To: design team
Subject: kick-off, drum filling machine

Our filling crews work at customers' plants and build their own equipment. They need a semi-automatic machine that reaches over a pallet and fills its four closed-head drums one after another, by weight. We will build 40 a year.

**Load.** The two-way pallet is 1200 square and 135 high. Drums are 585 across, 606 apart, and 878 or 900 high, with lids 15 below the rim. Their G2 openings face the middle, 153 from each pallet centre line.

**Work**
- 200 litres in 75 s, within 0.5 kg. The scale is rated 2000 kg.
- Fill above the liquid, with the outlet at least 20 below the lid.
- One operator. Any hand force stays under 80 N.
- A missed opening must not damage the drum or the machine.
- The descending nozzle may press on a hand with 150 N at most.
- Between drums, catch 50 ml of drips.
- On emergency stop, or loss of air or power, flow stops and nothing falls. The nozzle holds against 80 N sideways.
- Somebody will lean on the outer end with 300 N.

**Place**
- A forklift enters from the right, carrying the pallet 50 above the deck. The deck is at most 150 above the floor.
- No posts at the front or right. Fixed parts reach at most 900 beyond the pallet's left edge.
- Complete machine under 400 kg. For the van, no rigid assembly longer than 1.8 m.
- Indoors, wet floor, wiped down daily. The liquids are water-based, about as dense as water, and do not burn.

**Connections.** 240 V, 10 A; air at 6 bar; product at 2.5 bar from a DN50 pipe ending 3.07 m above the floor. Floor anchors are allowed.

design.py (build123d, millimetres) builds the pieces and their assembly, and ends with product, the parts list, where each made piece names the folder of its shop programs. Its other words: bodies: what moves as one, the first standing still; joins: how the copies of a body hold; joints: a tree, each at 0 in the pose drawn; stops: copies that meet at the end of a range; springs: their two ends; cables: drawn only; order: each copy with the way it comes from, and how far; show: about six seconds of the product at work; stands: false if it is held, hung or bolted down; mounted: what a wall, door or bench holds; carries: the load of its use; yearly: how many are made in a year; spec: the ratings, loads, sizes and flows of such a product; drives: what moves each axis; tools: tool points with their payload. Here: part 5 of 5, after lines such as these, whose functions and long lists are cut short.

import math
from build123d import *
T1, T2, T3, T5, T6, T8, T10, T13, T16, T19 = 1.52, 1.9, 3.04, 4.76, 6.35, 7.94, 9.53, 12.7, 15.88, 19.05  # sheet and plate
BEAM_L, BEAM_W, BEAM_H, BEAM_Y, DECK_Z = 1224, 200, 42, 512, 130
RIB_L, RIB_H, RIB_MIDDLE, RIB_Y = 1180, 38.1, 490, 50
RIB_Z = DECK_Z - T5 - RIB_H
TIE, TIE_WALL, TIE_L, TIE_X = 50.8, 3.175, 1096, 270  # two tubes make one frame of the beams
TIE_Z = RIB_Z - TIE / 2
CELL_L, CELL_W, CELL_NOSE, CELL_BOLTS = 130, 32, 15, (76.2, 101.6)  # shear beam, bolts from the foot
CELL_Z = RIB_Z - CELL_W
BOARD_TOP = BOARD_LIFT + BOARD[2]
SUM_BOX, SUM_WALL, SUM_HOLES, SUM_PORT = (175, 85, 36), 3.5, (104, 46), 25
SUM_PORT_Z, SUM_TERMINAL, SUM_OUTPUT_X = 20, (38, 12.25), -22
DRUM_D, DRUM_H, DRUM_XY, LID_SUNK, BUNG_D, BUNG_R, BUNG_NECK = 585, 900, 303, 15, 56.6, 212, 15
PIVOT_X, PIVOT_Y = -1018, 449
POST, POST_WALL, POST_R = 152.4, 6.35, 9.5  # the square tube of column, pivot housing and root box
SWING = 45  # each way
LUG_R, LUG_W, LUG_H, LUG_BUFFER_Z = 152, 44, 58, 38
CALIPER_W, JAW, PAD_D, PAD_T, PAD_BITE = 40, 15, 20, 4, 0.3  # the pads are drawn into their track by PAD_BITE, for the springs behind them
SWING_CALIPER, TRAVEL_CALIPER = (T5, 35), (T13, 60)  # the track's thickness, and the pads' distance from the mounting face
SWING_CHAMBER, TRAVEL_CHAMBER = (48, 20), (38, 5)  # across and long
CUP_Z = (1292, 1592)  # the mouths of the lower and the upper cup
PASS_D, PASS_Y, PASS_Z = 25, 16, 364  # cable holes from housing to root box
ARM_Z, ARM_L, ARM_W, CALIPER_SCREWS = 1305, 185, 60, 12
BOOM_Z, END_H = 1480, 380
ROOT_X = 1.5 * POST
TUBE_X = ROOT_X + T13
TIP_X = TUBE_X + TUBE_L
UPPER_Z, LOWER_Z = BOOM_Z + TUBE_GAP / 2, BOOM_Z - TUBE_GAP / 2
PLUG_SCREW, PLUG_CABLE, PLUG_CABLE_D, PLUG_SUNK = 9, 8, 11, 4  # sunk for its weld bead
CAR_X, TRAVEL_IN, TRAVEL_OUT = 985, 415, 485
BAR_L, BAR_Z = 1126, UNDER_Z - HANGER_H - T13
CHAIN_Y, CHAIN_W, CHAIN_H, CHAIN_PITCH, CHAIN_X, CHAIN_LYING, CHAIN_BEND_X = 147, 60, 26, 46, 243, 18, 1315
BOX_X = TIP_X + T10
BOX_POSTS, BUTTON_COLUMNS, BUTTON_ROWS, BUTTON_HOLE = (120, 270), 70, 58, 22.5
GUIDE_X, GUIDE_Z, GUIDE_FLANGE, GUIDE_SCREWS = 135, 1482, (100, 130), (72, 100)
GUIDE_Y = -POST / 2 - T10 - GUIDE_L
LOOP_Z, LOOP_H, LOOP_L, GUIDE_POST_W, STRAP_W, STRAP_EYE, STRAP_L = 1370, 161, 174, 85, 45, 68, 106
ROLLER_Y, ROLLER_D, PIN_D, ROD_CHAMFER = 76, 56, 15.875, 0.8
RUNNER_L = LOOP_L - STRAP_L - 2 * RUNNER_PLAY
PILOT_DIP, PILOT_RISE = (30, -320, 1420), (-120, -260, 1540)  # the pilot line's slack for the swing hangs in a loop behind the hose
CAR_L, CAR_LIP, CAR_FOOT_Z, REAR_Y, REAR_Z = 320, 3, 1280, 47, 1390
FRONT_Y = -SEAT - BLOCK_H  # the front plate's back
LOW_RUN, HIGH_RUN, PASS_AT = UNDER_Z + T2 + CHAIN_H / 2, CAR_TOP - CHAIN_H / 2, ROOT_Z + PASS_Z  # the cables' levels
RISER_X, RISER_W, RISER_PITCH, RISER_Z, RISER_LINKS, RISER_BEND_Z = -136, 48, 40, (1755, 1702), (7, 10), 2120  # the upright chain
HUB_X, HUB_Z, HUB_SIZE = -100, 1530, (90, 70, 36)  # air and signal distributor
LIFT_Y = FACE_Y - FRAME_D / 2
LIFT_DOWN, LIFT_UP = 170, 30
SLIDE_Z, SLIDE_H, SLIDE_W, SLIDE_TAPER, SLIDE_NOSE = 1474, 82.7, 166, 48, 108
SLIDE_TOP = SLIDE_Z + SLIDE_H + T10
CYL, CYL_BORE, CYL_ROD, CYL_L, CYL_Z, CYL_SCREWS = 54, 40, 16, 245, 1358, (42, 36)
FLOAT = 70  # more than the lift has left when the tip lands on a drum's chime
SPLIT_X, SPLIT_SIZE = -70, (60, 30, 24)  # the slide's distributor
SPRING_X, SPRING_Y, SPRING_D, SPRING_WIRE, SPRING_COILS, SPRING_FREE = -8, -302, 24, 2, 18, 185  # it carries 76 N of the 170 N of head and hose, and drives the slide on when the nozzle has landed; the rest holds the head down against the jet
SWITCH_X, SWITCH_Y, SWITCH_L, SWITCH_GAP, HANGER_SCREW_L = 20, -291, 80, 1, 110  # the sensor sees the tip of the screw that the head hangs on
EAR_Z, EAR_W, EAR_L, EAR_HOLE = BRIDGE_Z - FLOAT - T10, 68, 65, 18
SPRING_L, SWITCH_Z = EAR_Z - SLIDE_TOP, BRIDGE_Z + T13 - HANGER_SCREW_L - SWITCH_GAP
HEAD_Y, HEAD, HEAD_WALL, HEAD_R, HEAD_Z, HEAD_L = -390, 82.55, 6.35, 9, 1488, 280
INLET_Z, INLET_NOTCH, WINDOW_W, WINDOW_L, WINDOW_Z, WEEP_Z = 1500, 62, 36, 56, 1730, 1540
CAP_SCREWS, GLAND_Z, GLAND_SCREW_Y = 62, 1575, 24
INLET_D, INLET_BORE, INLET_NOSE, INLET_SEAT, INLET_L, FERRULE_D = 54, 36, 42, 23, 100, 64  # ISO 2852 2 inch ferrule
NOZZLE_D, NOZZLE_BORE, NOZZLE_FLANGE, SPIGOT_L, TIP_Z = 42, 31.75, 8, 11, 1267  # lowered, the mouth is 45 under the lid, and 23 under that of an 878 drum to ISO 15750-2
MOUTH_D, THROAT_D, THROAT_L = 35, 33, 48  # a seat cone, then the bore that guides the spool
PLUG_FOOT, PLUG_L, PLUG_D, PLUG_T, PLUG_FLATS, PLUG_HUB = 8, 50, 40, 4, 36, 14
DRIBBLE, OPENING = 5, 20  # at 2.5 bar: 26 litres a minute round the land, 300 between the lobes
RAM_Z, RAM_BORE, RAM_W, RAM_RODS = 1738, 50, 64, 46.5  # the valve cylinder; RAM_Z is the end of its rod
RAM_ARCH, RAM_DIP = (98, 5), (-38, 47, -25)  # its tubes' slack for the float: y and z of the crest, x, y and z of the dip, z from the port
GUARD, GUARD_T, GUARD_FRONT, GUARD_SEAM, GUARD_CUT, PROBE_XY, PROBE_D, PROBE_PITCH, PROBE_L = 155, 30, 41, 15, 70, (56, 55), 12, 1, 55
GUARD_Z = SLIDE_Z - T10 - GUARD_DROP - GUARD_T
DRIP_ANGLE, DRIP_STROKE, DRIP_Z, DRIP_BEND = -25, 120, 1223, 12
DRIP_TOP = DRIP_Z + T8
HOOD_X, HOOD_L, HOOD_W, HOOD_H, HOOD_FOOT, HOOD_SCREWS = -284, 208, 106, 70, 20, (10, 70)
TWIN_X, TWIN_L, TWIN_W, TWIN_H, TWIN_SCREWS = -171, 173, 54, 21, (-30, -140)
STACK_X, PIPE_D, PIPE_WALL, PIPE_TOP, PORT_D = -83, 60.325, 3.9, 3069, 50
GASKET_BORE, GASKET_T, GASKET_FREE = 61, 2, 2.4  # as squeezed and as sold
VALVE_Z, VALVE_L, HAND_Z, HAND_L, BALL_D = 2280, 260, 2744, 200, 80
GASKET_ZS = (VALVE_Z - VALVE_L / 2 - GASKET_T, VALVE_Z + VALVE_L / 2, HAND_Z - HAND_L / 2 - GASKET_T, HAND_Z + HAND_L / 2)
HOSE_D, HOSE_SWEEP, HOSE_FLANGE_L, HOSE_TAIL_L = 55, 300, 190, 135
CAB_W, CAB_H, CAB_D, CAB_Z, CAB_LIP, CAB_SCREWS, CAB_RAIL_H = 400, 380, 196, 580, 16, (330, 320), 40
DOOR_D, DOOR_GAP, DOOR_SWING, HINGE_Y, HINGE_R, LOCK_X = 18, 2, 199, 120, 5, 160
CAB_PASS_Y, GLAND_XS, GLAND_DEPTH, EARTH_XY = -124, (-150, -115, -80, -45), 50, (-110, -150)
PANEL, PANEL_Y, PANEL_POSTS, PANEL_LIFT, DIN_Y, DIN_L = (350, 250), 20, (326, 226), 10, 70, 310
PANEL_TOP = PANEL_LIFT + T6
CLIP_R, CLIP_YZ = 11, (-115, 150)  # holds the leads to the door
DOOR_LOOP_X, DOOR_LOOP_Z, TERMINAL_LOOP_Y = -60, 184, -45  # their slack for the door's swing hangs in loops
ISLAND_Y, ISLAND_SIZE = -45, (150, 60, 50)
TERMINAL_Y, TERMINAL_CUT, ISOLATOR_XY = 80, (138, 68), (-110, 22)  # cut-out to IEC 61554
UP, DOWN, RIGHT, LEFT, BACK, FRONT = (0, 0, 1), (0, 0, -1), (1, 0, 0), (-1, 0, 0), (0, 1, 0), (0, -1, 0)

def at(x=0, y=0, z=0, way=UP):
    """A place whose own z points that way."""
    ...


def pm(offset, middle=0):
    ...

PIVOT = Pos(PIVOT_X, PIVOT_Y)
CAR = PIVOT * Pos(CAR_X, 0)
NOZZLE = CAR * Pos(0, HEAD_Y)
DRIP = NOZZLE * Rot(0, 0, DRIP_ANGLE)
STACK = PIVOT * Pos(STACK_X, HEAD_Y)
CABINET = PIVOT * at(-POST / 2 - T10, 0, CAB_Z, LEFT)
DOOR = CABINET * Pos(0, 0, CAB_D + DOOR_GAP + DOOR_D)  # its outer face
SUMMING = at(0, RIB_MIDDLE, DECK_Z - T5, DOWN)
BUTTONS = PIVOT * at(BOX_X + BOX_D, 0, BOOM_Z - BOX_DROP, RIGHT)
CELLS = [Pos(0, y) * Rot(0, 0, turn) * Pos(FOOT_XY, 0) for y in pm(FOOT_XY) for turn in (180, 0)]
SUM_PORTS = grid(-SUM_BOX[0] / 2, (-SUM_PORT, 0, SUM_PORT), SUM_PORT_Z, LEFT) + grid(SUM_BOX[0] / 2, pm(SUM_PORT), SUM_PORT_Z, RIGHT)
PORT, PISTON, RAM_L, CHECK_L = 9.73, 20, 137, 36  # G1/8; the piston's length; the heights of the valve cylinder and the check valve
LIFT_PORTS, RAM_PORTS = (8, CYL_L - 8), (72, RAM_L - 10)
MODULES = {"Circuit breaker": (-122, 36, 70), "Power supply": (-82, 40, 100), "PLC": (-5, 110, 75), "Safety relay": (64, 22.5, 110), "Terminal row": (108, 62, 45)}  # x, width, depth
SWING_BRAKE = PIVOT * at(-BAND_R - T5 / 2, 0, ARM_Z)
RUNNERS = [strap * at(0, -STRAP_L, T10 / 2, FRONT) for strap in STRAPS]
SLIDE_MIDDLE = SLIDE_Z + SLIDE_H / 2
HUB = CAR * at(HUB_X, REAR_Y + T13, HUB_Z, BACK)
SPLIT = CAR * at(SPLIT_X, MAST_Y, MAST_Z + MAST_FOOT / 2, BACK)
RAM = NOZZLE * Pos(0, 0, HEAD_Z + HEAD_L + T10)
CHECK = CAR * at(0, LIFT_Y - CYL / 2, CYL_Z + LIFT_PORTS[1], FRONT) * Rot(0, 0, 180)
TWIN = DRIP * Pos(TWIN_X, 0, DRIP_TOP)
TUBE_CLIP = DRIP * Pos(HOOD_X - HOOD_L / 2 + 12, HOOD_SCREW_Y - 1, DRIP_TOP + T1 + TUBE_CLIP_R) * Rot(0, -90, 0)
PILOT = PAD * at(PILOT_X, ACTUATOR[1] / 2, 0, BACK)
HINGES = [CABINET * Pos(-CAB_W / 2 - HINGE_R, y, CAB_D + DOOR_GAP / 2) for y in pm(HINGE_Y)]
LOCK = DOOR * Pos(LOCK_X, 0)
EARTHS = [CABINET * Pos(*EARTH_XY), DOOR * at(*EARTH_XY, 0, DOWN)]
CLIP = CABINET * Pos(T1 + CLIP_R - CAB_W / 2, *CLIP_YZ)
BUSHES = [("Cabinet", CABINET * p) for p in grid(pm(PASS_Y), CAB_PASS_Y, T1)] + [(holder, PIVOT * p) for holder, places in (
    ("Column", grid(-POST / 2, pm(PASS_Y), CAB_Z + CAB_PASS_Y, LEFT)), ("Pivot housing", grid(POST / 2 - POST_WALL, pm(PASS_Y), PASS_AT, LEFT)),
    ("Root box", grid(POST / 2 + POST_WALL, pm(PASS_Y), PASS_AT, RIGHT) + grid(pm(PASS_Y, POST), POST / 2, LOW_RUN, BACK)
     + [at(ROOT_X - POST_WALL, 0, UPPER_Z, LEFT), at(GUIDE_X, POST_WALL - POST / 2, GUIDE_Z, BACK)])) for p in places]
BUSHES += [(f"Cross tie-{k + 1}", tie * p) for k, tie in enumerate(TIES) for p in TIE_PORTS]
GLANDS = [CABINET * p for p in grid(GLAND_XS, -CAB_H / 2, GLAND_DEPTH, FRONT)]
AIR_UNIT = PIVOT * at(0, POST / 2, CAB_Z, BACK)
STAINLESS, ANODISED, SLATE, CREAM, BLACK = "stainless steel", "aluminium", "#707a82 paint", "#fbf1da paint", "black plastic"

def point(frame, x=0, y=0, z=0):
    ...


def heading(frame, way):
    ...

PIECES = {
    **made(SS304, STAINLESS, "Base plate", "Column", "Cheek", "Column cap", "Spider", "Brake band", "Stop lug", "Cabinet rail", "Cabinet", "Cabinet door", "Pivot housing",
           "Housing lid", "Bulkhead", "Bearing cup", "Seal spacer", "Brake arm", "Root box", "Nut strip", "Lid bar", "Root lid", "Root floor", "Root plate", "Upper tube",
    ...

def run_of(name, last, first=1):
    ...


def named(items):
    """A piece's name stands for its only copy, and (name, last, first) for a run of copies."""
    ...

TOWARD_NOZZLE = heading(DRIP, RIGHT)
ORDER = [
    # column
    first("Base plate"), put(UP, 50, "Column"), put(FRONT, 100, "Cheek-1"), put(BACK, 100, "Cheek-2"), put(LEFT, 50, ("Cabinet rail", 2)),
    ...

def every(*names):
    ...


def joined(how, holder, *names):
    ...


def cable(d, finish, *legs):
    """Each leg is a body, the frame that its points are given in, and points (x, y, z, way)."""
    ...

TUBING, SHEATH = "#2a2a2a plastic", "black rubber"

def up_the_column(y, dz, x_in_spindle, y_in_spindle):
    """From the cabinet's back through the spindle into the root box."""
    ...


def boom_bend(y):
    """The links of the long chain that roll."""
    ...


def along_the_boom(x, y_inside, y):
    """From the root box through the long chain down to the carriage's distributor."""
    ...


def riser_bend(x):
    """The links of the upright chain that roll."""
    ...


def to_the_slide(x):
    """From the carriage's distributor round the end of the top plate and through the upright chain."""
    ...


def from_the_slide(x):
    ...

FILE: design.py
def ram_tube(x, port):
    """From the slide's distributor in an arch to a port of the valve cylinder."""
    elbow = RAM * at(0, RAM_W / 2, port, BACK) * Rot(0, 0, -45)
    return cable(4, TUBING, ("slide", SPLIT, (x, SPLIT_SIZE[1] / 2, 12, BACK)),
                 ("head", RAM * Pos(0, 0, port), (SPLIT_X - x, *RAM_ARCH, FRONT), (*RAM_DIP, RIGHT)), ("head", elbow, (18, 0, 13, LEFT)))


def to_the_isolator(side):
    """Through the clip beside the hinges, and in a bow behind the door to the main switch."""
    return [("frame", CLIP, (0, -4 * side, -10, UP), (0, -4 * side, 8, UP)),
            ("frame", CABINET, (-160, CLIP_YZ[0] - 4 * side, DOOR_LOOP_Z, RIGHT), (DOOR_LOOP_X + 6 * side, CLIP_YZ[0] + 40, DOOR_LOOP_Z, BACK)),
            ("door", DOOR, (ISOLATOR_XY[0] + 6 * side, ISOLATOR_XY[1] - 18, -28, BACK))]


def terminal_lead(d, finish, module, x, apart):
    """From a module's face round a hanging loop to the weighing terminal in the door."""
    return cable(d, finish, ("frame", CABINET, (x, DIN_Y, PANEL_TOP + MODULES[module][2], UP), (x - 12, DIN_Y - 30, 138, FRONT), (-120 - apart, TERMINAL_LOOP_Y, 150 - apart, LEFT),
                             (-160 - apart, DIN_Y - 30, 172, BACK)), ("door", DOOR, (-TERMINAL_CUT[0] / 2, TERMINAL_Y + 10 + apart, -30, RIGHT)))


def module_wire(a, b, side, lift, finish):
    """A loom between two modules of the top-hat rail, above or below it."""
    (xa, xb), y, z = (MODULES[a][0] + 6, MODULES[b][0] - 6), DIN_Y + side * 45, PANEL_TOP + lift
    return cable(4, finish, ("frame", CABINET, (xa, y, z, (0, side, 0)), ((xa + xb) / 2, y + side * 18, z, RIGHT), (xb, y, z, (0, -side, 0))))


def cell_lead(cell, port):
    """From a load cell to its terminal on the summing board: through a cross tie from the front beam, over it from the rear one."""
    start, way = point(CELLS[cell], CELL_NOSE - CELL_L, 0, CELL_Z + CELL_W / 2), heading(CELLS[cell], LEFT)
    (x, y, z), inward = point(SUMMING * SUM_PORTS[port]), way[0]
    outer, middle, inner = [inward * (offset - TIE_X) for offset in (-TIE / 2, 0, TIE / 2)]
    through = [(outer, start[1], TIE_Z, way), (middle, start[1] + TIE / 2, TIE_Z, BACK), (middle, y - TIE / 2, TIE_Z, BACK), (inner, y, TIE_Z, way)]
    over = [(outer, y, RIB_Z + 8, way)]
    return cable(5, "grey plastic", ("frame", Location(), (*start, way), *(through if start[1] < 0 else over), (x - 25 * inward, y, z, way), (x + 10 * inward, y, z, way),
                                     (-inward * (SUM_TERMINAL[0] + 5), (RIB_MIDDLE + y) / 2, DECK_Z - T5 - BOARD_TOP - 2.5, way)))


HOSE_TOP = GASKET_ZS[0] - HOSE_FLANGE_L
HOSE_END = -INLET_SEAT - INLET_L - GASKET_T - HOSE_TAIL_L
UNDER_MODULES, BRAKE_PORT_X = DIN_Y - 45, 31

# Mains: 240 V 10 A by the cord and gland to the door's main switch, the C10 breaker and the 24 V 2.5 A supply; earth to the stud.
# 24 V: PLC 0.35 A, weighing terminal 0.25 A, safety relay 0.1 A, sensors and lamps 0.15 A, nine solenoids (seven on the island, pilot valve, dump valve) 0.5 A; 1.35 A in all.
# The solenoids' 24 V passes the safety relay. The emergency stop's two contacts drop it, as a power cut does: the dump valve vents the supply and every valve vents its lines.
# Then both product valves spring shut, both brakes grip, the tray stands without force, and the lift's check valve loses its pilot air and holds the slide where it is.
# 10 V 0.12 A from the weighing terminal excites the four cells through the summing board.
# Air: 6 bar from the air unit to the island. Its 5/3 valves work the lift and the drip tray, its 3/2 valves the foot valve's two steps and the brakes; the pilot valve works the ball valve.
# The tray's valve has its regulator at 3 bar, and throttles in its exhausts hold the tray to 200 mm/s each way.
# The lift has air on its rod side only. 3.6 bar raises its 250 N with 380 N; it sinks by its weight against 1 bar, while the valve's second line pilots the check valve open.
# So, after the friction of its seals, the slide closes its gaps with 105 N going up and 120 N going down.
# PLC inputs: ten devices by the button cable; nozzle up, nozzle down, collision, drum present and tray clear by the control cable; air pressure by the dump valve's lead.
# The PLC opens the foot valve only with the nozzle down, the head seated and a drum present.
# Lamps by the button cable: green flashes while filling and stands at the target weight, blue shows that the scale is tared, red a fault.
# The filler is for liquids that do not burn: it has no Ex rating and no drum earthing.
CABLES = [
    # product hose. Full swing, travel and lift take 2110 of its 2300, with no bend under R 165; its slack hangs before the guide, drawn taut
    cable(HOSE_D, STAINLESS, ("frame", STACK, (0, 0, HOSE_TOP, DOWN), (0, 0, INLET_Z + HOSE_SWEEP, DOWN)), ("boom", PIVOT, (GUIDE_X, HEAD_Y, INLET_Z - 10, (1, 0, -0.15))),
          ("head", NOZZLE, (HOSE_END, 0, INLET_Z, RIGHT))),
    *[cable(CHAIN_H - 2, BLACK, *boom_bend(y)) for y in pm(CHAIN_W / 2 - CHAIN_H / 2 + 1)],
    *[cable(CHAIN_H - 2, BLACK, *riser_bend(x)) for x in pm(RISER_W / 2 - CHAIN_H / 2 + 1)],
    # seven air tubes in one sheath, and the control cable
    cable(13, SHEATH, ("frame", CABINET, (PASS_Y, ISLAND_Y - 30, PANEL_TOP + 35, FRONT)), *up_the_column(-PASS_Y, -3, 0, -8), *along_the_boom(POST + PASS_Y, -PASS_Y, -4)),
    cable(8, SHEATH, ("frame", CABINET, (-30, UNDER_MODULES, PANEL_TOP + 56, FRONT), (-PASS_Y - 5, ISLAND_Y - 30, PANEL_TOP + 56, FRONT)),
          *up_the_column(PASS_Y + 5, 3, 0, 11), *along_the_boom(POST - PASS_Y, PASS_Y, 7)),
    # button cable, and the looms in the button box
    cable(8, SHEATH, ("frame", CABINET, (MODULES["Safety relay"][0], UNDER_MODULES, PANEL_TOP + 70, FRONT), (0, ISLAND_Y - 35, PANEL_TOP + 62, (-0.5, -1, 0))), *up_the_column(PASS_Y - 5, 3, -9, 3),
          ("boom", PIVOT, (ROOT_X - 20, 0, UPPER_Z, RIGHT), (TUBE_X + 20, 0, UPPER_Z, RIGHT), (TIP_X - 40, PLUG_CABLE, UPPER_Z - PLUG_CABLE, RIGHT), (BOX_X + 2, PLUG_CABLE, UPPER_Z - PLUG_CABLE, RIGHT)),
          ("boom", BUTTONS, (0, 50, -55, FRONT), (-10, -80, -35, FRONT), (BUTTON_COLUMNS / 2 - 14, -2 * BUTTON_ROWS, -35, RIGHT))),
    *[cable(3, "blue plastic", ("boom", BUTTONS, (x, BUTTON_ROWS * k + 18, -35, BACK), (x, BUTTON_ROWS * (k + 1) - 18, -35, BACK))) for x in pm(BUTTON_COLUMNS / 2) for k in range(-2, 2)],
    cable(3, "blue plastic", ("boom", BUTTONS, *[(x, 2 * BUTTON_ROWS, -35, RIGHT) for x in pm(BUTTON_COLUMNS / 2 - 14)])),
    # swing brake tube
    cable(4, TUBING, ("frame", CABINET, (35, ISLAND_Y - 30, PANEL_TOP + 20, FRONT)), *up_the_column(-PASS_Y, 7, 0, 2),
          ("boom", PIVOT, (POST - PASS_Y - 7, -PASS_Y, PASS_AT - 50, DOWN), (POST - PASS_Y - 7, 20, LOW_RUN + 40, DOWN), (POST - PASS_Y - 7, POST / 2 - 10, LOW_RUN, BACK),
           (POST - PASS_Y - 7, POST / 2, LOW_RUN, BACK), (100, 95, LOW_RUN, LEFT), (-POST / 2, 90, ARM_Z + 30, LEFT), (-LUG_R, ARM_W / 2 + 6, ARM_Z + 20, LEFT)),
          ("boom", SWING_BRAKE, (BRAKE_PORT_X, ARM_W / 2 + 10, -10, DOWN), (BRAKE_PORT_X, SWING_CHAMBER[0] / 2, -SWING_CALIPER[1], FRONT))),
    # pilot line of the ball valve: an air tube and two cores; it hangs free from the guide post to the hose's flange end, where it is tied
    cable(8, "grey plastic", ("frame", CABINET, (-PASS_Y, ISLAND_Y - 30, PANEL_TOP + 25, FRONT)), *up_the_column(PASS_Y, -5, 9, 3),
          ("boom", PIVOT, (GUIDE_X, 0, PASS_AT - 60, DOWN), (GUIDE_X, -30, GUIDE_Z + 40, DOWN), (GUIDE_X, 8 - POST / 2, GUIDE_Z, FRONT), (GUIDE_X - 15, GUIDE_Y - T10, GUIDE_Z, FRONT),
           (*PILOT_DIP, LEFT), (*PILOT_RISE, UP)),
          ("frame", STACK, (-18, 32, HOSE_TOP, UP), (-45, 82, GASKET_ZS[0] - 30, UP)), ("frame", PILOT, (0, -30, 14, BACK))),
    # carriage: travel brake, drip cylinder, and on to the slide
    cable(4, TUBING, ("carriage", HUB, (-20, -35, 15, FRONT)), ("carriage", CAR, (HUB_X + 20, 55, REAR_Z - 15, FRONT), (HUB_X + 30, 36, REAR_Z + 10, UP), (-40, 0, LOWER_Z + 50, FRONT),
                                                                (-36, -59, LOWER_Z + 20, DOWN), (-36, -59, BAR_Z + 10, DOWN), (-CALIPER_W / 2, FRONT_Y + TRAVEL_CALIPER[1], BAR_Z - 14, RIGHT))),
    cable(9.5, SHEATH, ("carriage", HUB, (HUB_SIZE[0] / 2 - 12, -20, 18, RIGHT)), ("carriage", CAR, (-CAR_L / 2 - 10, 40, HUB_Z - 25, FRONT), (-CAR_L / 2 - 6, FRONT_Y - 6, BOOM_Z - 30, DOWN),
                                                                                 (-CAR_L / 2 - 6, FRONT_Y - 6, CAR_FOOT_Z, DOWN)),
          ("carriage", TUBE_CLIP, (0, 0, -25, UP), (0, 0, 10, UP)), ("carriage", DRIP, (HOOD_X - HOOD_L / 2 - 30, 33, DRIP_TOP + 6, FRONT),
           (HOOD_X - HOOD_L / 2, 5, DRIP_TOP + 6, RIGHT), (TWIN_X - TWIN_L, 0, DRIP_TOP + 8, RIGHT))),
    cable(11, SHEATH, *to_the_slide(-4)), cable(6, SHEATH, *to_the_slide(5)),
    # slide: lift cylinder, valve cylinder and sensors
    cable(4, TUBING, ("slide", CAR, from_the_slide(-12), (-70, -200, 1660, DOWN)), ("slide", CHECK, (18, 0, 13, LEFT))),
    cable(4, TUBING, ("slide", CAR, from_the_slide(-7), (-50, -222, 1680, (0.5, 0, -1)), (-8, -218, 1625, (0.3, 0, -1))), ("slide", CHECK, (0, 0, CHECK_L, DOWN))),  # pilot
    *[ram_tube(x, port) for x, port in zip(pm(8), RAM_PORTS)],
    cable(3, SHEATH, ("slide", CAR, from_the_slide(0), (-20, -190, 1660, (1, 1, -1)), (CYL / 2 + 2, LIFT_Y - 25, CYL_Z + CYL_L - 23, BACK), (CYL / 2 + 2, LIFT_Y, CYL_Z + CYL_L - 23, BACK))),
    cable(3, SHEATH, ("slide", CAR, (CYL / 2 - 2, LIFT_Y, CYL_Z + CYL_L - 35.5, DOWN), (CYL / 2 - 2, LIFT_Y, CYL_Z + 34.5, DOWN))),
    cable(3, SHEATH, ("slide", CAR, from_the_slide(7), (-40, -230, 1680, (0.5, 0, -1)), (0, LIFT_Y - 95, SLIDE_TOP + 5, DOWN), (0, LIFT_Y - 95, SLIDE_TOP - 15, DOWN), (SWITCH_X / 2, SWITCH_Y + 32, SLIDE_Z + 42, FRONT),
                      (SWITCH_X, SWITCH_Y, SWITCH_Z - SWITCH_L, UP))),
    cable(3, SHEATH, ("slide", CAR, from_the_slide(13), (-30, -222, 1680, (0.5, 0, -1)), (5, LIFT_Y - 86, SLIDE_TOP + 10, DOWN), (5, LIFT_Y - 86, SLIDE_Z - 10, DOWN), (20, LIFT_Y - 110, SLIDE_Z - 20, (0.5, -1, 0))),
          ("slide", NOZZLE, (24, 78, SLIDE_Z - 20, (0.2, -1, 0)), (PROBE_XY[0] - 14, PROBE_XY[1], SLIDE_Z - 10, RIGHT), (*PROBE_XY, GUARD_Z - 10 + PROBE_L, DOWN))),
    # cabinet: mains, earth, 24 V, signals and air
    cable(7.5, SHEATH, ("frame", PIVOT, (-60, 320, 4, FRONT)), ("frame", GLANDS[0], (0, 0, 250, DOWN), (0, 0, 25, DOWN), (0, 0, -15, DOWN)), *to_the_isolator(1)),
    cable(3, "green plastic", ("frame", GLANDS[0], (0, 0, -4, DOWN)), ("frame", CABINET, (EARTH_XY[0] - 15, EARTH_XY[1], 35, (1, 0, -1)), (*EARTH_XY, 12, DOWN))),
    cable(3, "green plastic", ("frame", EARTHS[0], (0, 0, 12, UP)), ("frame", CLIP, (4, 3, -10, UP), (4, 3, 8, UP)),
          ("frame", CABINET, (-165, CLIP_YZ[0], 173, RIGHT), (DOOR_LOOP_X, EARTH_XY[1] + 8, 165, FRONT), (DOOR_LOOP_X - 20, EARTH_XY[1] - 12, 168, LEFT)), ("door", EARTHS[1], (0, 0, 12, DOWN))),
    terminal_lead(4, "red plastic", "Power supply", MODULES["Power supply"][0], 12),
    cable(5, "brown plastic", ("frame", CABINET, (MODULES["Circuit breaker"][0], UNDER_MODULES, PANEL_TOP + 40, FRONT)), *to_the_isolator(-1)),
    module_wire("Circuit breaker", "Power supply", 1, 40, "brown plastic"), module_wire("Power supply", "PLC", 1, 50, "red plastic"), module_wire("PLC", "Safety relay", 1, 40, "blue plastic"),
    module_wire("Power supply", "Terminal row", 1, 20, "red plastic"), module_wire("Safety relay", "Terminal row", -1, 20, "red plastic"),
    cable(5, "blue plastic", ("frame", CABINET, (10, UNDER_MODULES, PANEL_TOP + 25, FRONT), (10, ISLAND_Y + 30, PANEL_TOP + 25, FRONT))),
    cable(4, "red plastic", ("frame", CABINET, (58, UNDER_MODULES, PANEL_TOP + 35, FRONT), (58, ISLAND_Y + 30, PANEL_TOP + 35, FRONT))),
    terminal_lead(5, "grey plastic", "PLC", -40, 0),
    cable(10, "blue plastic", ("frame", AIR_UNIT, (40, 5 - CAB_Z, 170, DOWN), (0, 90 - CAB_Z, 80, BACK), (-68, -50, 30, BACK), (-35, 0, 30, RIGHT))),  # the plant's air
    cable(7.5, "blue plastic", ("frame", AIR_UNIT, (35, 0, 30, RIGHT), (70, -50, 30, FRONT), (70, -230, 10, FRONT), (105, -262, 6, RIGHT)), ("frame", GLANDS[2], (0, 0, 30, DOWN), (0, 0, -15, DOWN)),
          ("frame", CABINET, (-52, ISLAND_Y - 30, PANEL_TOP + 25, BACK))),
    # the dump valve's lead from the safety relay, with two more cores for the pressure switch
    cable(6, SHEATH, ("frame", CABINET, (MODULES["Safety relay"][0], UNDER_MODULES, PANEL_TOP + 85, FRONT), (0, -80, PANEL_TOP + 85, (-1, -1, 0))), ("frame", GLANDS[3], (0, 0, -15, UP), (0, 0, 30, UP)),
          ("frame", AIR_UNIT, (110, -285, 0, (-0.3, 0, 1)), (68, -215, 48, BACK), (68, 50, 48, BACK), (47, 92, 30, LEFT), (26, 62, 30, FRONT))),
    cable(4, SHEATH, ("frame", AIR_UNIT, (26, 48, 45, UP), (0, 48, 66, LEFT), (-26, 48, 45, DOWN))),
    # scale
    cell_lead(0, 0), cell_lead(1, 3), cell_lead(2, 2), cell_lead(3, 4),
    cable(5, "grey plastic", ("frame", SUMMING, (SUM_OUTPUT_X - 5, 0, BOARD_TOP + 2.5, LEFT), (10 - SUM_BOX[0] / 2, 0, SUM_PORT_Z, LEFT), (-SUM_BOX[0] / 2 - 25, 0, SUM_PORT_Z, LEFT)),
          ("frame", Location(), (-180, RIB_MIDDLE + 10, 50, (-0.5, 0.5, -1)), (-TIE_X, BEAM_Y + 70, 2.5, LEFT)), ("frame", PIVOT, (0, 170, 2.5, LEFT)), ("frame", GLANDS[1], (0, 0, 250, DOWN), (0, 0, 25, DOWN), (0, 0, -15, DOWN)),
          ("frame", CABINET, (-45, -125, 125, (0, 1, 1)), (-100, -75, 165, LEFT), (-148, 20, 176, BACK)), ("door", DOOR, (-TERMINAL_CUT[0] / 2, TERMINAL_Y - 15, -30, RIGHT))),
]


# ================================================================ at work
def over_bung(x_side, y_side):
    """Swing and travel that bring the nozzle over a drum's bung."""
    offset = DRUM_XY - BUNG_R / math.sqrt(2)
    x, y = x_side * offset - PIVOT_X, y_side * offset - PIVOT_Y
    along = math.sqrt(x * x + y * y - HEAD_Y ** 2)
    return {"swing": round(math.degrees(math.atan2(y, x) - math.atan2(HEAD_Y, along)), 1), "travel": round(along - CAR_X)}


PARK = {"move": {"swing": SWING, "travel": 0, "lift": LIFT_UP, "drip tray": DRIP_STROKE, "hand valve": 90, "lock": 90}, "seconds": 1.2}  # swung back, for loading


def fill(x_side, y_side):
    moves = [({**over_bung(x_side, y_side), "drip tray": DRIP_STROKE}, 1), ({"drip tray": 0}, 0.3), ({"lift": -LIFT_DOWN}, 0.6),
             ({"foot valve": OPENING, "ball valve": 90}, 0.4), ({"foot valve": DRIBBLE}, 0.2), ({"foot valve": 0, "ball valve": 0}, 0.2), ({"lift": LIFT_UP}, 0.6)]
    return [{"move": move, "seconds": seconds} for move, seconds in moves]


def joint(name, kind, on, moves, where, axis, limits=None, **more):
    return {"name": name, "type": kind, "on": on, "moves": moves, "at": where, "axis": list(axis), **({"range": list(limits)} if limits else {}), **more}


product = {
    "name": "Swing-boom weigh filler for four drums on a pallet",
    "yearly": 40,
    "pieces": PIECES,
    "bodies": {
        "frame": every("Base plate"),
        "boom": every("Pivot housing", "Bulkhead", "Bearing cup", "Cup screw", "Bearing outer ring", "Pivot seal", "Housing lid", "Lid spacer", "Housing lid screw", "Brake arm", "Stop fin", "Caliper washer",
                      "Swing caliper", "Swing pad", "Swing caliper screw", "Root box", "Nut strip", "Lid bar", "Root floor", "Root lid", "Root lid screw", "Root plate", "Root screw",
                      "Upper tube", "Lower tube", "Tube plug", "Boom rail", "Rail screw", "Tip plate", "Tip screw", "Bar hanger", "Stop bracket", "Stop screw", "Travel buffer", "Brake bar", "Bar screw",
                      "Tray bracket", "Chain tray", "Boom chain run", *run_of("Chain screw", 2), "Button box", "Box post", "Button lid", "Button lid screw", "Stop button", "Start button",
                      "Reset button", "Emergency stop", "Selector knob", "Contact block", "Lamp contact block", "Emergency contact block",
                      "Guide flange", "Guide screw", "Guide arm", "Guide post", "Guide strap", "Roller axle",
                      "Axle screw", "Runner pin", "Hose keeper", "Keeper screw", "Tip grommet", "Button gasket", "Sealing washer", *run_of("Cable bush", 12, 5)),
        "roller": every("Hose roller"),
        "lower runner": ["Hose runner-1"],
        "upper runner": ["Hose runner-2"],
        "carriage": every("Carriage top", "Carriage front", "Carriage rear", "Carriage screw", "Boom block", "Block screw", "Travel caliper", "Travel pad", "Travel caliper screw", "Striker", "Striker screw",
                          "Chain wing", "Chain stand", "Bracket screw", "Boom chain end", "Lift chain fixed run", *run_of("Chain screw", 6, 3), "Carriage distributor",
                          *run_of("Distributor screw", 2), "Handle foot", "Handle screw", "Handle crank", "Push rod", "Push rod cap", "Handle loop", "Lift bottom", "Lift top", "Frame screw", "Lift side",
                          "Side screw", "Lift shaft", "Shaft screw", "Lift piston", "Piston nut", "Drip arm", "Drip arm screw", "Drip cylinder", "Drip cylinder screw", "Drip hood", "Hood screw", "Tube clip"),
        "slide": every("Upper slide plate", "Lower slide plate", "Slide screw", "Bush block", "Ball bush", "Cylinder web", "Nose web", "Lift cylinder", "Cylinder screw", "Reed switch",
                       "Check elbow", "Pillar", "Pillar screw", "Bridge", "Bridge screw", "Chain mast", "Mast screw", "Lift chain moving run", *run_of("Chain screw", 8, 7),
                       "Slide distributor", *run_of("Distributor screw", 4, 3), "Collision sensor", "Sensor nut", "Float block", "Float block screw", "Float spring", "Breather",
                       "Bush spacer", "Guard plate", "Guard cap", "Guard cap screw", "Guard spacer", "Guard screw", "Drum sensor"),
        "head": every("Head tube", "Head cap", "Head ear", "Float rail", "Float rail screw", "Hanger screw", "Hanger nut", "Gland plate", "Gland screw", "Valve body",
                      "Body screw", "Rod packing", "Inlet stub", "Nozzle", "Nozzle O-ring", "Nozzle screw", "Valve cylinder", "Cap screw",
                      "Air elbow", "Hose clamp end", "Clamp gasket", "Clamp front half", "Clamp rear half"),
        "plug": every("Valve piston", "Valve rod", "Rod nut", "Valve plug", "Plug O-ring", "Valve spool", "Spool washer"),
        "tray": every("Drip piston", "Drip tray", "Tray screw"),
        "ball": every("Ball valve ball", "Actuator pinion"),
        "lever": every("Hand valve ball", "Hand valve lever"),
        "door": every("Cabinet door", "Hinge door leaf", "Lock housing", "Lock nut", "Weighing terminal", "Isolator knob", "Isolator switch", "Earth stud-2", "Toothed washer-2", "Earth nut-2",
                      "Door gasket", "Door peg"),
        "cam": every("Lock insert", "Lock cam", "Cam screw"),
    },
    "joins": [
        # TIG welds on stainless, MIG on the weigh beams. The nut strips are welded at their ends only, the ribs and the chain tray in stitches
        *joined("weld", "Column", "Base plate", "Cheek", "Column cap", "Spider", "Cabinet rail"), *joined("weld", "Base plate", "Cheek"), *joined("weld", "Column cap", "Spindle"),
        *joined("weld", "Spider", "Brake band", "Stop lug"), *joined("weld", "Pivot housing", "Bulkhead", "Brake arm", "Root box"), *joined("weld", "Brake arm", "Stop fin"),
        *joined("weld", "Root box", "Nut strip", "Lid bar", "Root floor"), *joined("weld", "Root plate", "Upper tube", "Lower tube"), *joined("weld", "Upper tube", "Tube plug-1"),
        *joined("weld", "Lower tube", "Tube plug-2", "Tray bracket"), *joined("weld", "Chain tray", "Tray bracket"), *joined("weld", "Guide arm", "Guide flange", "Guide post"),
        *joined("weld", "Guide post", "Guide strap"), *joined("weld", "Handle crank", "Handle foot", "Push rod"), *joined("weld", "Push rod cap", "Push rod", "Handle loop"),
        *joined("weld", "Head tube", "Head cap", "Head ear"), *joined("weld", "Valve body", "Inlet stub"), *joined("weld", "Spool pipe", *run_of("Weld flange", 2)),
        *joined("weld", "Feed pipe", "Weld flange-3"), *joined("weld", "Cabinet", "Cabinet roof", "Cabinet floor", "Hinge pin leaf"), *joined("weld", "Cabinet door", "Hinge door leaf"),
        *[join for k in (1, 2) for join in joined("weld", f"Weigh beam-{k}", *run_of("Beam rib", 2 * k, 2 * k - 1), *run_of("Cell block", 2 * k, 2 * k - 1))],
        *[[block, rib, "weld"] for k in (2, 4) for block in run_of("Cell block", k, k - 1) for rib in run_of("Beam rib", k, k - 1)],
        *[[tie, rib, "weld"] for tie in every("Cross tie") for rib in every("Beam rib")], *[[f"Runner pin-{k}", f"Guide strap-{k}", "weld"] for k in (1, 2)],
        *[join for k in (1, 2) for join in joined("press", f"Bearing cup-{k}", f"Bearing outer ring-{k}", f"Pivot seal-{k}")],
        *joined("press", "Cabinet", "Panel standoff", "Earth stud-1"), *joined("press", "Cabinet door", "Earth stud-2", "Door peg"),
        *[join for k in (1, 2) for join in joined("press", f"Cross tie-{k}", f"Tie plug-{k}", f"Tie plug-{k + 2}")],
        *joined("glue", "Cabinet", "Cable clip", "Duct gasket"), *joined("glue", "Button lid", "Button gasket"), *joined("glue", "Drip hood", "Tube clip"), *joined("glue", "Cabinet door", "Door gasket"),

        *[[f"Cable bush-{k + 1}", *named([holder]), "press"] for k, (holder, _) in enumerate(BUSHES)], *joined("press", "Tip plate", "Tip grommet"),
        *joined("snap", "Top-hat rail", *MODULES), *joined("snap", "Cabinet door", "Weighing terminal"),
        *joined("press", "Spindle", "Bearing inner ring-1"),  # the upper cone is a push fit, held by the preload that the nut sets
        *joined("clamp", "Inlet stub", "Clamp front half", "Clamp rear half"), *joined("clamp", "Hose clamp end", "Clamp front half", "Clamp rear half"),
        *[["Pallet-1", beam, "rests"] for beam in every("Weigh beam")], *joined("rests", "Pallet", "Drum"), *[[f"Swivel foot-{k}", f"Floor plate-{k}", "rests"] for k in range(1, 5)],
    ],
    "joints": [
        joint("swing", "hinge", "frame", "boom", point(PIVOT, z=sum(CUP_Z) / 2), UP, pm(SWING), holds_by=["Swing pad-1", "Brake band-1"]),
        joint("travel", "slide", "boom", "carriage", point(CAR, z=BOOM_Z), RIGHT, (-TRAVEL_IN, TRAVEL_OUT), holds_by=["Travel pad-1", "Brake bar-1"]),
        joint("lift", "slide", "carriage", "slide", point(CAR, 0, LIFT_Y, SLIDE_MIDDLE), UP, (-LIFT_DOWN, LIFT_UP)),
        joint("head float", "slide", "slide", "head", point(NOZZLE, 0, HEAD / 2 + 10, SLIDE_MIDDLE), UP, (0, FLOAT)),
        joint("drip tray", "slide", "carriage", "tray", point(TWIN, z=TWIN_H / 2), TOWARD_NOZZLE, (0, DRIP_STROKE)),
        joint("foot valve", "slide", "head", "plug", point(NOZZLE, z=GLAND_Z), DOWN, (0, OPENING)),
        joint("ball valve", "hinge", "frame", "ball", point(STACK, z=VALVE_Z), RIGHT, (0, 90)),
        joint("hand valve", "hinge", "frame", "lever", point(STACK, z=HAND_Z), BACK, (0, 90), holds_by=["Hand valve ball-1", "Hand valve body-1"]),
        joint("hose roller", "hinge", "boom", "roller", point(PIVOT, GUIDE_X, GUIDE_Y - ROLLER_Y, LOOP_Z + LOOP_H / 2), UP),
        *[joint(name, "hinge", "boom", name, point(place, z=RUNNER_L / 2), BACK) for name, place in zip(("lower runner", "upper runner"), RUNNERS)],
        joint("door", "hinge", "frame", "door", point(HINGES[0]), DOWN, (0, DOOR_SWING)),  # once open, it lifts off its pins
        joint("lock", "hinge", "door", "cam", point(LOCK), LEFT, (0, 90), holds_by=["Lock insert-1", "Lock housing-1"]),
    ],
    "stops": [{"joint": name, "at": value, "between": named(pair)} for name, value, *pair in (
        ("swing", -SWING, "Stop fin", "Swing buffer-1"), ("swing", SWING, "Stop fin", "Swing buffer-2"),
        ("travel", -TRAVEL_IN, "Striker", "Travel buffer-1"), ("travel", TRAVEL_OUT, "Striker", "Travel buffer-2"),
        ("lift", -LIFT_DOWN, "Lift cylinder", "Lift piston"), ("lift", LIFT_UP, "Lift cylinder", "Lift piston"), ("head float", 0, "Hanger screw", "Bridge"), ("head float", FLOAT, "Head ear", "Bridge"),
        ("drip tray", 0, "Drip piston", "Drip cylinder"), ("drip tray", DRIP_STROKE, "Drip piston", "Drip cylinder"), ("foot valve", 0, "Valve spool", "Nozzle"),
        ("foot valve", OPENING, "Valve piston", "Valve cylinder"), ("hand valve", 0, "Hand valve lever", "Hand valve body"), ("hand valve", 90, "Hand valve lever", "Hand valve body"),
        ("door", DOOR_SWING, "Hinge door leaf-1", "Cabinet"))],
    "springs": [{"copy": "Float spring-1", "from": ["head", point(CAR, SPRING_X, SPRING_Y, EAR_Z)], "to": ["slide", point(CAR, SPRING_X, SPRING_Y, SLIDE_TOP)]}],
    "drives": [  # swing and travel are moved by hand
        {"joint": "lift", "by": ["Lift piston-1", "Lift cylinder-1"], "rated": 380, "peak": 633, "speed": 100, "brake": True},  # at 3.6 and 6 bar; the piloted check valve is its brake
        {"joint": "drip tray", "by": ["Drip cylinder-1", "Drip piston-1"], "rated": 90, "peak": 120, "speed": 200},  # at 3 bar, in and out
        {"joint": "foot valve", "by": ["Valve cylinder-1", "Valve piston-1"], "rated": 450, "peak": 570, "speed": 100},  # 600 N of spring shut it against 225 N of product at 2.5 bar and 60 N of packing and weight
        {"joint": "ball valve", "by": ["Actuator-1", "Actuator pinion-1"], "rated": 40, "peak": 60, "speed": 90},
    ],
    "tools": [{"on": "Nozzle-1", "at": point(NOZZLE, z=TIP_Z + PLUG_FOOT), "payload_kg": 5}],  # its share of the full hose
    "cables": CABLES,
    "order": ORDER,
    "show": [PARK] + fill(-1, -1) + fill(1, 1),
    "carries": [{"on": every("Weigh beam"), "newtons": 19600}],  # the scale's 2000 kg; four full drums weigh 1100
    "stands": False,
    "mounted": every("Base plate", "Feed pipe", "Floor plate"),  # four M16 anchors; welded to the plant's pipe; two M10 anchors each
    "spec": {
        "grams": 340000,  # an estimate, without pallet and drums
        "volts": 240, "watts": 60,
        "loads": [{"on": "Tip plate-1", "newtons": 300, "way": list(DOWN), "at": point(PIVOT, BOX_X - T10 / 2, 0, BOOM_Z + END_H / 2)}],  # an operator leans on the boom
        "flows": [
            {"of": "water", "bar": 2.5, "in": point(STACK, z=PIPE_TOP - 5), "out": point(STACK, z=HOSE_TOP + 5), "open": {"hand valve": 90, "ball valve": 90}, "shut": {"hand valve": 90, "ball valve": 0}, "bore": 40},
            {"of": "water", "bar": 2.5, "in": point(NOZZLE, HOSE_END + 5, 0, INLET_Z), "out": point(NOZZLE, MOUTH_D / 2 - 1, 0, TIP_Z + PLUG_FOOT + 0.5), "open": {"foot valve": OPENING}, "shut": {"foot valve": 0}, "bore": 6},
        ],
    },
}
